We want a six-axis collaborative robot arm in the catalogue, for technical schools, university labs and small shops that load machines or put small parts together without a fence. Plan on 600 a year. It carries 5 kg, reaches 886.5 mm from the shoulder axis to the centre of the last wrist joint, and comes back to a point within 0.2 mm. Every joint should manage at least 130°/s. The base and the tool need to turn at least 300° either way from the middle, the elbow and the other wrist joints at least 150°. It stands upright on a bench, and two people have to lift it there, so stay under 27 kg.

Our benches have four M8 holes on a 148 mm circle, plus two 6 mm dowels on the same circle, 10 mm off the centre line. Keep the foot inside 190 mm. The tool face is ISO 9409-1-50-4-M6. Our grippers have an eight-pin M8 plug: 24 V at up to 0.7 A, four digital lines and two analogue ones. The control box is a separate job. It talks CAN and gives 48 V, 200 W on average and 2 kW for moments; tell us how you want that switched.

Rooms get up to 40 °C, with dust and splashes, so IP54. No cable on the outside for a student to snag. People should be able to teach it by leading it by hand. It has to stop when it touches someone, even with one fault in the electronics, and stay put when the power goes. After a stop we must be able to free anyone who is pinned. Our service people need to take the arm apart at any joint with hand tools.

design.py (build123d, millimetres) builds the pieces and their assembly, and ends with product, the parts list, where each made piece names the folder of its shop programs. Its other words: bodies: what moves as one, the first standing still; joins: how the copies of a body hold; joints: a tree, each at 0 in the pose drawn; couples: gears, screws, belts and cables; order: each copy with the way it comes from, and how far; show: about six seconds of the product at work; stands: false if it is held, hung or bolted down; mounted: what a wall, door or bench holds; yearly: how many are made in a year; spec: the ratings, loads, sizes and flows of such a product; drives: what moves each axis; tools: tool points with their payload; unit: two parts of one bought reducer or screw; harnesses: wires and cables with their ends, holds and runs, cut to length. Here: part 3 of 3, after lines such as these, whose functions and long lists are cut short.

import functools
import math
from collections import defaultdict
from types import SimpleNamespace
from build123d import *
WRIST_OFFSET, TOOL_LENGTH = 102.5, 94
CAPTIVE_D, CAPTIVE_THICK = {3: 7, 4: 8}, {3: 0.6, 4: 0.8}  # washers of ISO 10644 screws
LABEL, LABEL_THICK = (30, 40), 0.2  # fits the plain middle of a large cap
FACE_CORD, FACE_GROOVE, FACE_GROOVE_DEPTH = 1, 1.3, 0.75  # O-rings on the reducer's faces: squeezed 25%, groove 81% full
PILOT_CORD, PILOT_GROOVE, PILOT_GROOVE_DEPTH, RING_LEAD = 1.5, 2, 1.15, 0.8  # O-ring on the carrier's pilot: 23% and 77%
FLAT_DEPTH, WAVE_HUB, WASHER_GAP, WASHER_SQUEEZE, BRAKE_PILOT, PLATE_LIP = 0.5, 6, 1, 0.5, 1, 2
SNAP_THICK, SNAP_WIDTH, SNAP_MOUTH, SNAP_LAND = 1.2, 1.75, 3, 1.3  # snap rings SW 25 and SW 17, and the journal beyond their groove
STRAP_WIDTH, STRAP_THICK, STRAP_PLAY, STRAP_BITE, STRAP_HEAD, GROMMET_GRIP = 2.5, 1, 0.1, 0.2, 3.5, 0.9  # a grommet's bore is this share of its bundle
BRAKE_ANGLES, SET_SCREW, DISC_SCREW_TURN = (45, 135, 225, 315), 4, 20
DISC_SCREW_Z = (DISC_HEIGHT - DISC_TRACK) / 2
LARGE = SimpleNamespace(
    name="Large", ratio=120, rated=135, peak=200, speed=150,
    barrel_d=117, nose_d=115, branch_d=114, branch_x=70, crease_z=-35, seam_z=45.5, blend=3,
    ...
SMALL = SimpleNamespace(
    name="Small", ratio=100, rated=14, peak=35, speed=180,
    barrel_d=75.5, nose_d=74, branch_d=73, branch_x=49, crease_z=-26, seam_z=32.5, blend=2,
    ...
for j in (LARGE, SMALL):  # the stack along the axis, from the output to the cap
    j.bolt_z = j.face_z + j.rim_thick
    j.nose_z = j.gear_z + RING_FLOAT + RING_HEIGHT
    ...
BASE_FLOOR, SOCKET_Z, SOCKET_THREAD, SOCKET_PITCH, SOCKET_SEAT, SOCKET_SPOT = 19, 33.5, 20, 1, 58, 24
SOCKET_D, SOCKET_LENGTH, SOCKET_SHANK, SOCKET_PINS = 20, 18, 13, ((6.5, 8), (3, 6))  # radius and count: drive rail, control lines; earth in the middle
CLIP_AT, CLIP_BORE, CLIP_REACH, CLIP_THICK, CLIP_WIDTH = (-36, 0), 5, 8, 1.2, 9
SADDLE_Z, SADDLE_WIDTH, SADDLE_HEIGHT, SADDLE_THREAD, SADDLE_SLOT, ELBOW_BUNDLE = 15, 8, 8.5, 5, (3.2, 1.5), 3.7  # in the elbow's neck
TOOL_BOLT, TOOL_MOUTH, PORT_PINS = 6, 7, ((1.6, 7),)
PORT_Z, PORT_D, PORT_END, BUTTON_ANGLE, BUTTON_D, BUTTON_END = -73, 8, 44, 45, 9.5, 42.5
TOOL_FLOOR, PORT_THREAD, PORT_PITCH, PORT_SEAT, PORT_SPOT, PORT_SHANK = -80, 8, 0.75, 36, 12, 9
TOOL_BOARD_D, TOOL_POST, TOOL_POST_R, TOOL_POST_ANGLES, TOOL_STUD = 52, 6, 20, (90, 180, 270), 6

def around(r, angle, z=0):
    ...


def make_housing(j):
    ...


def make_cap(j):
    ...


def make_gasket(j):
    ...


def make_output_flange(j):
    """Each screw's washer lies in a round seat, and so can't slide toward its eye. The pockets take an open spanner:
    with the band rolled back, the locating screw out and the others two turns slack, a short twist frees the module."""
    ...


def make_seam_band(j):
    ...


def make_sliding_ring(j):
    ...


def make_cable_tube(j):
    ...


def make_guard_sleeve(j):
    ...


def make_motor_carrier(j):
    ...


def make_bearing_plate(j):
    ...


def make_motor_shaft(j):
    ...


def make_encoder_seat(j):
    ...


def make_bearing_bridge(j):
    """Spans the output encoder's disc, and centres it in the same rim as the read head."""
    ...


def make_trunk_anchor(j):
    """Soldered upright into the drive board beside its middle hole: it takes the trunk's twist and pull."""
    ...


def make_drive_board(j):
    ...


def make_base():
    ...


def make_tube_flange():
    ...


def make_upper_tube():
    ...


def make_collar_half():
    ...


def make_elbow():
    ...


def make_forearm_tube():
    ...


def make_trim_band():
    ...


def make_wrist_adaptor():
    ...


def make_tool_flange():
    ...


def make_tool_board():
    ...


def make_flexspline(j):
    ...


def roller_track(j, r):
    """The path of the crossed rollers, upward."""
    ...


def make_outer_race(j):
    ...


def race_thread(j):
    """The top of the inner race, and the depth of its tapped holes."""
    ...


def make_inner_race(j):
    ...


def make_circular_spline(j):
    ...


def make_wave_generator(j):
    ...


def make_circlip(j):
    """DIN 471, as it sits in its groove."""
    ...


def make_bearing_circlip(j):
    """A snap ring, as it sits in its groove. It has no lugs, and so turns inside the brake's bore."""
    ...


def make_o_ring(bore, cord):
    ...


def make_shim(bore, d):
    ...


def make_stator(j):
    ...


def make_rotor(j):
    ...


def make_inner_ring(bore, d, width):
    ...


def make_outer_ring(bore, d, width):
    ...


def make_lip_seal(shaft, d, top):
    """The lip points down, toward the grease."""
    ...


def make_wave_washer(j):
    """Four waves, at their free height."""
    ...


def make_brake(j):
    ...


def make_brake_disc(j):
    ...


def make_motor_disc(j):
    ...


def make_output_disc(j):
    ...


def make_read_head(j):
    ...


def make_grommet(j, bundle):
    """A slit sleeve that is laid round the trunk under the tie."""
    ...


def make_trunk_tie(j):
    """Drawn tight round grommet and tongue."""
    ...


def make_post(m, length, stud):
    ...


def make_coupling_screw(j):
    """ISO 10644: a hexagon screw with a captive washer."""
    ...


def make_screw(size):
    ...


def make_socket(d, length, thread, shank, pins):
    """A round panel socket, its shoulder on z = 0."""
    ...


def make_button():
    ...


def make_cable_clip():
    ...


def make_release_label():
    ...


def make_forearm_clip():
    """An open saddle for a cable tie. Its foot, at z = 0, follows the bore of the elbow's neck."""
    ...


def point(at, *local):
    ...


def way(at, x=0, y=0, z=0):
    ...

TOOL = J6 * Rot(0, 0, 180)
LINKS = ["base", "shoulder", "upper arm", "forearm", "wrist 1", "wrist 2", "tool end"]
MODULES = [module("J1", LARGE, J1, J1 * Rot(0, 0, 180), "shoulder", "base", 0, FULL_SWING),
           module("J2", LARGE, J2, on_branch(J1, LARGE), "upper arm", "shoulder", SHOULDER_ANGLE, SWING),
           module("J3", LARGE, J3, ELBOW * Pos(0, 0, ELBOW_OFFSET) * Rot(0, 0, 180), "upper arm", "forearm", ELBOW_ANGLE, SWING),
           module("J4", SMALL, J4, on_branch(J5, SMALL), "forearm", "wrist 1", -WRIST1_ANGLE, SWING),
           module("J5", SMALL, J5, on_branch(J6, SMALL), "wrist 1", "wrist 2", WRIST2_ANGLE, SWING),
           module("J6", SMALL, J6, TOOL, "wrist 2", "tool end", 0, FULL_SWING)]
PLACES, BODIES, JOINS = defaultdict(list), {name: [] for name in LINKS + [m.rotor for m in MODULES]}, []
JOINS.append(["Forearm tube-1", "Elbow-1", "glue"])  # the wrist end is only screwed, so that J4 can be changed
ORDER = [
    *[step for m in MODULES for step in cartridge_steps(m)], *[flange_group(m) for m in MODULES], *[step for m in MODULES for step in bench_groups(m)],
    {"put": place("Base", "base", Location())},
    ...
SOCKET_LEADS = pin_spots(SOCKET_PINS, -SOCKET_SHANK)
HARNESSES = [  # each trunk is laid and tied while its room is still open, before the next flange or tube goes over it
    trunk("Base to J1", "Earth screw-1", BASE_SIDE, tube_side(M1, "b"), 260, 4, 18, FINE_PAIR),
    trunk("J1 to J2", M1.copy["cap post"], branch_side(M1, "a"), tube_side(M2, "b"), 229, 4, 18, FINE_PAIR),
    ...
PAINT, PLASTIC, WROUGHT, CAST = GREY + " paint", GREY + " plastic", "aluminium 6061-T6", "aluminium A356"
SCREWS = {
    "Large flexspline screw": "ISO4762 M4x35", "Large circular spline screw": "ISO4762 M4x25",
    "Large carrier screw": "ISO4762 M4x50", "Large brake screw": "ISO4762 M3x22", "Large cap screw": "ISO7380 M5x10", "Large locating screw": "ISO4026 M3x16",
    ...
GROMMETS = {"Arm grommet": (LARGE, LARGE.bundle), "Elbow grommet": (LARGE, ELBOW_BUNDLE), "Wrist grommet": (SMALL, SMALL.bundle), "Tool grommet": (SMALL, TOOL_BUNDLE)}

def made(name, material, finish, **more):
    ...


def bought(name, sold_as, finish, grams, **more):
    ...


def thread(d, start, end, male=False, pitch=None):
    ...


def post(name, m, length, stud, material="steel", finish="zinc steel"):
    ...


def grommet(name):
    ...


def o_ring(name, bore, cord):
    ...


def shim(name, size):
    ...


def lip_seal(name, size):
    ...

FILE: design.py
def module_pieces(j, size, motor, brake, bearings, grams):
    n, (race_top, race_depth) = j.name, race_thread(j)
    reducer = f"strain wave reducer, high-torque hollow hat type, size {size}, {j.ratio}:1, with sealed cross roller bearing"
    encoder = f"dual magnetic encoder kit {j.brake_d} mm, two sensors a track, non-volatile turn counter, separate 3.3 V and SPI for each track"
    bearing, tube_bearing = [f"deep groove ball bearing {number}-2Z" for number in bearings]
    flat, hub, wave_screw = j.across_flats / 2, j.across_flats / 2 + SET_SCREW, j.wave_z + WAVE_HUB / 2
    disc_screw = j.disc_z + DISC_SCREW_Z
    return {
        **made(f"{n} housing", CAST, PAINT), **made(f"{n} cap", "PC-ABS", PLASTIC), **made(f"{n} cap gasket", "foam", "black rubber"),
        **made(f"{n} output flange", WROUGHT, "aluminium"), **made(f"{n} cable tube", WROUGHT, "aluminium"),
        **made(f"{n} seam band", "rubber NBR", "#80838c rubber"), **made(f"{n} sliding ring", "acetal (POM)", PLASTIC), **made(f"{n} guard sleeve", "acetal (POM)", "white plastic"),
        **made(f"{n} motor carrier", WROUGHT, "aluminium"), **made(f"{n} bearing plate", WROUGHT, "aluminium"), **made(f"{n} encoder seat", WROUGHT, "aluminium"),
        **made(f"{n} motor shaft", "alloy steel 42CrMo4", "steel"), **made(f"{n} bearing bridge", WROUGHT, "aluminium"), **made(f"{n} drive board", "FR4", "green"),
        **bought(f"{n} flexspline", reducer, "steel", grams["flexspline"]),
        **bought(f"{n} cross roller outer race", reducer, "steel", grams["outer race"]),
        **bought(f"{n} cross roller inner race", reducer, "steel", grams["inner race"],
                 threads=[thread(j.bolt_m, around(j.spline_r, a, race_top), around(j.spline_r, a, race_top - race_depth)) for a in j.spline_angles]),
        **bought(f"{n} circular spline", reducer, "blackened steel", grams["circular spline"]),
        **bought(f"{n} wave generator", reducer, "steel", grams["wave generator"], threads=[thread(3, around(hub, a, wave_screw), around(flat, a, wave_screw)) for a in (90, 270)]),
        **bought(f"{n} stator", motor, "copper", grams["stator"]), **bought(f"{n} rotor", motor, "steel", grams["rotor"]),
        **bought(f"{n} brake", brake, "blackened steel", grams["brake"]), **bought(f"{n} brake disc", brake, "steel", grams["brake disc"]),
        **bought(f"{n} encoder read head", f"read head of {encoder}", "green plastic", grams["head"]),
        **bought(f"{n} motor encoder disc", "magnetic code disc, 17 bit", "steel", grams["disc"], threads=[thread(2, around(hub, 90, disc_screw), around(flat, 90, disc_screw))]),
        **bought(f"{n} output encoder disc", "magnetic code disc, 19 bit absolute", "steel", grams["disc"],
                 threads=[thread(2, *[around(r, 180 - DISC_SCREW_TURN, j.output_screw_z) for r in (j.output_hub_r, j.tube_seat / 2)])]),
        **bought(f"{n} bearing inner ring", bearing, "steel", grams["inner ring"]), **bought(f"{n} bearing outer ring", bearing, "steel", grams["outer ring"]),
        **bought(f"{n} tube bearing inner ring", tube_bearing, "steel", grams["tube ring"]), **bought(f"{n} tube bearing outer ring", tube_bearing, "steel", grams["tube ring"]),
        **lip_seal(f"{n} shaft seal", j.shaft_seal), **lip_seal(f"{n} tip seal", j.tip_seal),
        **bought(f"{n} coupling screw", f"hexagon screw M{j.bolt_m} x {j.bolt_length}, 10.9, with captive hardened washer, ISO 10644", "zinc steel", grams["coupling screw"], material="steel",
                 threads=[thread(j.bolt_m, (0, 0, -CAPTIVE_THICK[j.bolt_m]), (0, 0, -j.bolt_length), True)]),
        **bought(f"{n} wave washer", f"wave washer for a {j.bearing_d} mm bore", "steel", grams["washer"], material="spring steel", flexible=True),
        **o_ring(f"{n} hat O-ring", j.hat_ring, FACE_CORD), **o_ring(f"{n} spline O-ring", j.spline_ring, FACE_CORD), **o_ring(f"{n} carrier O-ring", j.pilot_ring, PILOT_CORD),
        **bought(f"{n} circlip", f"circlip DIN 471 {j.end_d} x {j.circlip}", "blackened steel", grams["circlip"], material="spring steel", flexible=True),
        **bought(f"{n} bearing circlip", f"circlip without lugs, snap ring SW {j.shaft_d} x {SNAP_THICK}", "blackened steel", grams["bearing circlip"], material="spring steel", flexible=True),
        **shim(f"{n} motor disc shim", j.motor_shim), **shim(f"{n} output disc shim", j.output_shim),
        **made(f"{n} trunk anchor", "brass C260", "tin"), **bought(f"{n} trunk tie", f"heat-stabilised cable tie {STRAP_WIDTH} x 100, 125 C", "black plastic", 0.1, material="PA6", flexible=True),
        **post(f"{n} board post", j.post_m, j.board_post, j.board_stud, "brass", "brass"), **post(f"{n} cap post", j.post_m, j.cap_post, j.cap_stud)}


PORT_THREADS = [thread(PORT_THREAD, (0, 0, 0), (0, 0, -PORT_SHANK), True, PORT_PITCH)]
PIECES = {
    **module_pieces(LARGE, 25, "frameless servo motor 85 x 20, 48 V, 450 W, 1.44 N m, 4.6 peak, with 10k NTC thermistor in the winding", "spring-applied disc brake 48 V 7 W, 1.5 N m", (61805, 61703),
                    {"flexspline": 140, "outer race": 530, "inner race": 430, "circular spline": 170, "wave generator": 170, "stator": 550, "rotor": 200,
                     "brake": 300, "brake disc": 40, "head": 8, "disc": 18, "inner ring": 8, "outer ring": 14, "washer": 0.9, "tube ring": 2, "coupling screw": 2.3, "circlip": 1.8, "bearing circlip": 1.3}),
    **module_pieces(SMALL, 14, "frameless servo motor 50 x 8, 48 V, 95 W, 0.3 N m, 0.95 peak, with 10k NTC thermistor in the winding", "spring-applied disc brake 48 V 5 W, 0.3 N m", (61803, 61700),
                    {"flexspline": 50, "outer race": 185, "inner race": 130, "circular spline": 40, "wave generator": 45, "stator": 85, "rotor": 22,
                     "brake": 95, "brake disc": 14, "head": 4, "disc": 8, "inner ring": 3, "outer ring": 5, "washer": 0.3, "tube ring": 1, "coupling screw": 1, "circlip": 0.7, "bearing circlip": 0.9}),
    **made("Base", WROUGHT, PAINT), **made("Upper arm tube", WROUGHT, PAINT), **made("Tube flange", WROUGHT, "aluminium"), **made("Collar half", "PC-ABS", PLASTIC),
    **made("Elbow", CAST, PAINT), **made("Forearm tube", WROUGHT, PAINT), **made("Trim band", "rubber NBR", "#80838c rubber"), **made("Wrist adaptor", WROUGHT, PAINT),
    **made("Tool flange", WROUGHT, "aluminium"), **made("Tool board", "FR4", "green"),
    **bought("Base socket", f"sealed M20 panel socket, {len(SOCKET_LEADS)} pins of 7.5 A, with leads", "nickel", 45, threads=[thread(SOCKET_THREAD, (0, 0, 0), (0, 0, -SOCKET_SHANK), True, SOCKET_PITCH)]),
    **bought("Tool socket", "sealed M8 panel socket, 8 pins, with leads", "nickel", 8, threads=PORT_THREADS),
    **bought("Guiding button", "sealed push button 8 mm, with leads", "nickel", 5, threads=PORT_THREADS),
    **bought("Cable clip", f"nylon P-clip {CLIP_BORE}", "black plastic", 1, material="PA6"), **post("Tool board post", 3, TOOL_POST, TOOL_STUD),
    **bought("Forearm clip", "nylon cable tie saddle with M3 brass insert", "black plastic", 0.8, material="PA6", threads=[thread(3, (0, 0, 0), (0, 0, -SADDLE_THREAD))]),
    **bought("Release label", "self-adhesive polyester label {} x {}, printed: One person holds the arm up, then another releases the brake".format(*LABEL), "#f2c200 plastic", 0.3),
    **grommet("Arm grommet"), **grommet("Elbow grommet"), **grommet("Wrist grommet"), **grommet("Tool grommet"),
    **{name: {"bought": size, "finish": "zinc steel"} for name, size in SCREWS.items()}}


def copies(name, piece):
    return [at * piece for at in PLACES[name]]


def stands_on_output(m):
    return LINKS.index(m.out_body) < LINKS.index(m.body)


def hinges(m):
    on, moves = (m.out_body, m.body) if stands_on_output(m) else (m.body, m.out_body)
    axis = {"type": "hinge", "axis": way(m.at, z=1)}
    return [{"name": m.name, "on": on, "moves": moves, "at": point(m.at, 0, 0, roller_track(m.j, 0)[1][1]), "range": [-m.swing - m.angle, m.swing - m.angle], **axis},
            {"name": m.rotor, "on": m.body, "moves": m.rotor, "at": point(m.at, 0, 0, 0), **axis}]


if __name__ == "__main__":
    assembly = Compound(children=[
        *copies("Large housing", make_housing(LARGE)),  # Large housing
        *copies("Large cap", make_cap(LARGE)),  # Large cap
        *copies("Large cap gasket", make_gasket(LARGE)),  # Large cap gasket
        *copies("Large output flange", make_output_flange(LARGE)),  # Large output flange
        *copies("Large seam band", make_seam_band(LARGE)),  # Large seam band
        *copies("Large sliding ring", make_sliding_ring(LARGE)),  # Large sliding ring
        *copies("Large cable tube", make_cable_tube(LARGE)),  # Large cable tube
        *copies("Large guard sleeve", make_guard_sleeve(LARGE)),  # Large guard sleeve
        *copies("Large motor carrier", make_motor_carrier(LARGE)),  # Large motor carrier
        *copies("Large bearing plate", make_bearing_plate(LARGE)),  # Large bearing plate
        *copies("Large motor shaft", make_motor_shaft(LARGE)),  # Large motor shaft
        *copies("Large encoder seat", make_encoder_seat(LARGE)),  # Large encoder seat
        *copies("Large drive board", make_drive_board(LARGE)),  # Large drive board
        *copies("Large flexspline", make_flexspline(LARGE)),  # Large flexspline
        *copies("Large cross roller outer race", make_outer_race(LARGE)),  # Large cross roller outer race
        *copies("Large cross roller inner race", make_inner_race(LARGE)),  # Large cross roller inner race
        *copies("Large circular spline", make_circular_spline(LARGE)),  # Large circular spline
        *copies("Large wave generator", make_wave_generator(LARGE)),  # Large wave generator
        *copies("Large stator", make_stator(LARGE)),  # Large stator
        *copies("Large rotor", make_rotor(LARGE)),  # Large rotor
        *copies("Large bearing inner ring", make_inner_ring(*LARGE.shaft_bearing)),  # Large bearing inner ring
        *copies("Large bearing outer ring", make_outer_ring(*LARGE.shaft_bearing)),  # Large bearing outer ring
        *copies("Large shaft seal", make_lip_seal(*LARGE.shaft_seal)),  # Large shaft seal
        *copies("Large wave washer", make_wave_washer(LARGE)),  # Large wave washer
        *copies("Large brake", make_brake(LARGE)),  # Large brake
        *copies("Large brake disc", make_brake_disc(LARGE)),  # Large brake disc
        *copies("Large motor encoder disc", make_motor_disc(LARGE)),  # Large motor encoder disc
        *copies("Large output encoder disc", make_output_disc(LARGE)),  # Large output encoder disc
        *copies("Large encoder read head", make_read_head(LARGE)),  # Large encoder read head
        *copies("Large tip seal", make_lip_seal(*LARGE.tip_seal)),  # Large tip seal
        *copies("Large bearing bridge", make_bearing_bridge(LARGE)),  # Large bearing bridge
        *copies("Large tube bearing inner ring", make_inner_ring(*LARGE.tube_bearing)),  # Large tube bearing inner ring
        *copies("Large tube bearing outer ring", make_outer_ring(*LARGE.tube_bearing)),  # Large tube bearing outer ring
        *copies("Large hat O-ring", make_o_ring(LARGE.hat_ring, FACE_CORD)),  # Large hat O-ring
        *copies("Large spline O-ring", make_o_ring(LARGE.spline_ring, FACE_CORD)),  # Large spline O-ring
        *copies("Large carrier O-ring", make_o_ring(LARGE.pilot_ring, PILOT_CORD)),  # Large carrier O-ring
        *copies("Large circlip", make_circlip(LARGE)),  # Large circlip
        *copies("Large bearing circlip", make_bearing_circlip(LARGE)),  # Large bearing circlip
        *copies("Large motor disc shim", make_shim(*LARGE.motor_shim)),  # Large motor disc shim
        *copies("Large output disc shim", make_shim(*LARGE.output_shim)),  # Large output disc shim
        *copies("Large trunk anchor", make_trunk_anchor(LARGE)),  # Large trunk anchor
        *copies("Large trunk tie", make_trunk_tie(LARGE)),  # Large trunk tie
        *copies("Large board post", make_post(LARGE.post_m, LARGE.board_post, LARGE.board_stud)),  # Large board post

        *copies("Large cap post", make_post(LARGE.post_m, LARGE.cap_post, LARGE.cap_stud)),  # Large cap post
        *copies("Small housing", make_housing(SMALL)),  # Small housing
        *copies("Small cap", make_cap(SMALL)),  # Small cap
        *copies("Small cap gasket", make_gasket(SMALL)),  # Small cap gasket
        *copies("Small output flange", make_output_flange(SMALL)),  # Small output flange
        *copies("Small seam band", make_seam_band(SMALL)),  # Small seam band
        *copies("Small sliding ring", make_sliding_ring(SMALL)),  # Small sliding ring
        *copies("Small cable tube", make_cable_tube(SMALL)),  # Small cable tube
        *copies("Small guard sleeve", make_guard_sleeve(SMALL)),  # Small guard sleeve
        *copies("Small motor carrier", make_motor_carrier(SMALL)),  # Small motor carrier
        *copies("Small bearing plate", make_bearing_plate(SMALL)),  # Small bearing plate
        *copies("Small motor shaft", make_motor_shaft(SMALL)),  # Small motor shaft
        *copies("Small encoder seat", make_encoder_seat(SMALL)),  # Small encoder seat
        *copies("Small drive board", make_drive_board(SMALL)),  # Small drive board
        *copies("Small flexspline", make_flexspline(SMALL)),  # Small flexspline
        *copies("Small cross roller outer race", make_outer_race(SMALL)),  # Small cross roller outer race
        *copies("Small cross roller inner race", make_inner_race(SMALL)),  # Small cross roller inner race
        *copies("Small circular spline", make_circular_spline(SMALL)),  # Small circular spline
        *copies("Small wave generator", make_wave_generator(SMALL)),  # Small wave generator
        *copies("Small stator", make_stator(SMALL)),  # Small stator
        *copies("Small rotor", make_rotor(SMALL)),  # Small rotor
        *copies("Small bearing inner ring", make_inner_ring(*SMALL.shaft_bearing)),  # Small bearing inner ring
        *copies("Small bearing outer ring", make_outer_ring(*SMALL.shaft_bearing)),  # Small bearing outer ring
        *copies("Small shaft seal", make_lip_seal(*SMALL.shaft_seal)),  # Small shaft seal
        *copies("Small wave washer", make_wave_washer(SMALL)),  # Small wave washer
        *copies("Small brake", make_brake(SMALL)),  # Small brake
        *copies("Small brake disc", make_brake_disc(SMALL)),  # Small brake disc
        *copies("Small motor encoder disc", make_motor_disc(SMALL)),  # Small motor encoder disc
        *copies("Small output encoder disc", make_output_disc(SMALL)),  # Small output encoder disc
        *copies("Small encoder read head", make_read_head(SMALL)),  # Small encoder read head
        *copies("Small tip seal", make_lip_seal(*SMALL.tip_seal)),  # Small tip seal
        *copies("Small bearing bridge", make_bearing_bridge(SMALL)),  # Small bearing bridge
        *copies("Small tube bearing inner ring", make_inner_ring(*SMALL.tube_bearing)),  # Small tube bearing inner ring
        *copies("Small tube bearing outer ring", make_outer_ring(*SMALL.tube_bearing)),  # Small tube bearing outer ring
        *copies("Small hat O-ring", make_o_ring(SMALL.hat_ring, FACE_CORD)),  # Small hat O-ring
        *copies("Small spline O-ring", make_o_ring(SMALL.spline_ring, FACE_CORD)),  # Small spline O-ring
        *copies("Small carrier O-ring", make_o_ring(SMALL.pilot_ring, PILOT_CORD)),  # Small carrier O-ring
        *copies("Small circlip", make_circlip(SMALL)),  # Small circlip
        *copies("Small bearing circlip", make_bearing_circlip(SMALL)),  # Small bearing circlip
        *copies("Small motor disc shim", make_shim(*SMALL.motor_shim)),  # Small motor disc shim
        *copies("Small output disc shim", make_shim(*SMALL.output_shim)),  # Small output disc shim
        *copies("Small trunk anchor", make_trunk_anchor(SMALL)),  # Small trunk anchor
        *copies("Small trunk tie", make_trunk_tie(SMALL)),  # Small trunk tie
        *copies("Small board post", make_post(SMALL.post_m, SMALL.board_post, SMALL.board_stud)),  # Small board post
        *copies("Small cap post", make_post(SMALL.post_m, SMALL.cap_post, SMALL.cap_stud)),  # Small cap post
        *copies("Base", make_base()),  # Base
        *copies("Upper arm tube", make_upper_tube()),  # Upper arm tube
        *copies("Tube flange", make_tube_flange()),  # Tube flange
        *copies("Collar half", make_collar_half()),  # Collar half
        *copies("Elbow", make_elbow()),  # Elbow
        *copies("Forearm tube", make_forearm_tube()),  # Forearm tube
        *copies("Trim band", make_trim_band()),  # Trim band
        *copies("Wrist adaptor", make_wrist_adaptor()),  # Wrist adaptor
        *copies("Tool flange", make_tool_flange()),  # Tool flange
        *copies("Tool board", make_tool_board()),  # Tool board
        *copies("Base socket", make_socket(SOCKET_D, SOCKET_LENGTH, SOCKET_THREAD, SOCKET_SHANK, SOCKET_PINS)),  # Base socket
        *copies("Tool socket", make_socket(PORT_D, PORT_END - PORT_SEAT, PORT_THREAD, PORT_SHANK, PORT_PINS)),  # Tool socket
        *copies("Guiding button", make_button()),  # Guiding button
        *copies("Cable clip", make_cable_clip()),  # Cable clip
        *copies("Forearm clip", make_forearm_clip()),  # Forearm clip
        *copies("Release label", make_release_label()),  # Release label
        *copies("Tool board post", make_post(3, TOOL_POST, TOOL_STUD)),  # Tool board post
        *copies("Arm grommet", make_grommet(*GROMMETS["Arm grommet"])),  # Arm grommet
        *copies("Elbow grommet", make_grommet(*GROMMETS["Elbow grommet"])),  # Elbow grommet
        *copies("Wrist grommet", make_grommet(*GROMMETS["Wrist grommet"])),  # Wrist grommet
        *copies("Tool grommet", make_grommet(*GROMMETS["Tool grommet"])),  # Tool grommet
        *copies("Large coupling screw", make_coupling_screw(LARGE)),  # Large coupling screw
        *copies("Large flexspline screw", make_screw(SCREWS["Large flexspline screw"])),  # Large flexspline screw
        *copies("Large circular spline screw", make_screw(SCREWS["Large circular spline screw"])),  # Large circular spline screw
        *copies("Large carrier screw", make_screw(SCREWS["Large carrier screw"])),  # Large carrier screw
        *copies("Large brake screw", make_screw(SCREWS["Large brake screw"])),  # Large brake screw
        *copies("Large cap screw", make_screw(SCREWS["Large cap screw"])),  # Large cap screw
        *copies("Large locating screw", make_screw(SCREWS["Large locating screw"])),  # Large locating screw
        *copies("Small coupling screw", make_coupling_screw(SMALL)),  # Small coupling screw
        *copies("Small locating screw", make_screw(SCREWS["Small locating screw"])),  # Small locating screw
        *copies("Small flexspline screw", make_screw(SCREWS["Small flexspline screw"])),  # Small flexspline screw
        *copies("Small circular spline screw", make_screw(SCREWS["Small circular spline screw"])),  # Small circular spline screw
        *copies("Small carrier screw", make_screw(SCREWS["Small carrier screw"])),  # Small carrier screw
        *copies("Small brake screw", make_screw(SCREWS["Small brake screw"])),  # Small brake screw
        *copies("Small cap screw", make_screw(SCREWS["Small cap screw"])),  # Small cap screw
        *copies("Wave generator set screw", make_screw(SCREWS["Wave generator set screw"])),  # Wave generator set screw
        *copies("Encoder set screw", make_screw(SCREWS["Encoder set screw"])),  # Encoder set screw
        *copies("Read head screw", make_screw(SCREWS["Read head screw"])),  # Read head screw
        *copies("Bridge screw", make_screw(SCREWS["Bridge screw"])),  # Bridge screw
        *copies("Branch locating screw", make_screw(SCREWS["Branch locating screw"])),  # Branch locating screw
        *copies("Tube flange screw", make_screw(SCREWS["Tube flange screw"])),  # Tube flange screw
        *copies("Tube screw", make_screw(SCREWS["Tube screw"])),  # Tube screw
        *copies("Collar screw", make_screw(SCREWS["Collar screw"])),  # Collar screw
        *copies("Adaptor screw", make_screw(SCREWS["Adaptor screw"])),  # Adaptor screw
        *copies("Forearm screw", make_screw(SCREWS["Forearm screw"])),  # Forearm screw
        *copies("Saddle screw", make_screw(SCREWS["Saddle screw"])),  # Saddle screw
        *copies("Tool board screw", make_screw(SCREWS["Tool board screw"])),  # Tool board screw
        *copies("Clip screw", make_screw(SCREWS["Clip screw"])),  # Clip screw
        *copies("Earth screw", make_screw(SCREWS["Earth screw"])),  # Earth screw
    ])

product = {
    "name": "Six-axis collaborative robot arm, 5 kg",
    "yearly": 600,
    "pieces": PIECES,
    "bodies": BODIES,
    # Cap and collar screws go in dry, with a nylon patch on the thread: no liquid may reach the PC-ABS.
    # All other screws, posts and sockets take threadlocker, which is not listed as a join
    # Each wave generator lies between a shoulder and a circlip, which bears over 3 kN against the gear's 320 N of thrust; its set screws take up the flats' play.
    # Coupling faces are degreased. Ten M4 at 5.3 kN (210 MPa under the washer) hold 400 N m by friction, eight M3 at 3 kN hold 110.
    "joins": JOINS,
    "joints": [hinge for m in MODULES for hinge in hinges(m)],
    "couples": [{"follows": m.rotor, "drive": m.name, "ratio": m.j.ratio if stands_on_output(m) else -m.j.ratio,
                 "between": [m.copy["wave generator"], m.copy["flexspline"]], "unit": True} for m in MODULES],
    # Rated: motor torque x ratio x 0.8, or the reducer's average limit if that is less. Peak: within the reducer's repeated peak.
    # Stretched level with 5 kg, J2 carries about 110 N m: 90 are left for speeding up. Its brake holds 180, within the peak.
    "drives": [{"joint": m.name, "by": [m.copy["stator"], m.copy["rotor"]], "rated": m.j.rated, "peak": m.j.peak, "speed": m.j.speed, "brake": True} for m in MODULES],
    "tools": [{"on": "Tool flange-1", "at": point(TOOL, 0, 0, -TOOL_LENGTH), "payload_kg": 5}],
    "harnesses": HARNESSES,
    "order": ORDER,
    "show": [
        {"move": {"J1": -20, "J2": 70, "J4": 70, "J5": 45, "J6": -180}, "seconds": 1.5},
        {"move": {"J2": 85, "J3": 5, "J4": 90}, "seconds": 0.4},
        {"move": {"J2": 60, "J3": -10, "J4": 50, "J6": -120}, "seconds": 0.5},
        {"move": {"J1": 100, "J2": 52, "J3": 20, "J4": 72, "J6": 60}, "seconds": 1.5},
        {"move": {"J2": 72, "J3": 27, "J4": 99, "J6": 180}, "seconds": 1},
        {"move": {"J1": 0, "J2": 0, "J3": 0, "J4": 0, "J5": 0, "J6": 0}, "seconds": 1.5}],
    "stands": False,
    "mounted": ["Base-1"],
    "spec": {"grams": 24000, "volts": 48, "watts": 200, "ip": 54, "mates": [["Tool flange-1", "PCD 50"], ["Base-1", "PCD 148"]],
             "loads": [{"on": "Tool flange-1", "newtons": 50, "way": [0, 0, -1]}]},
}
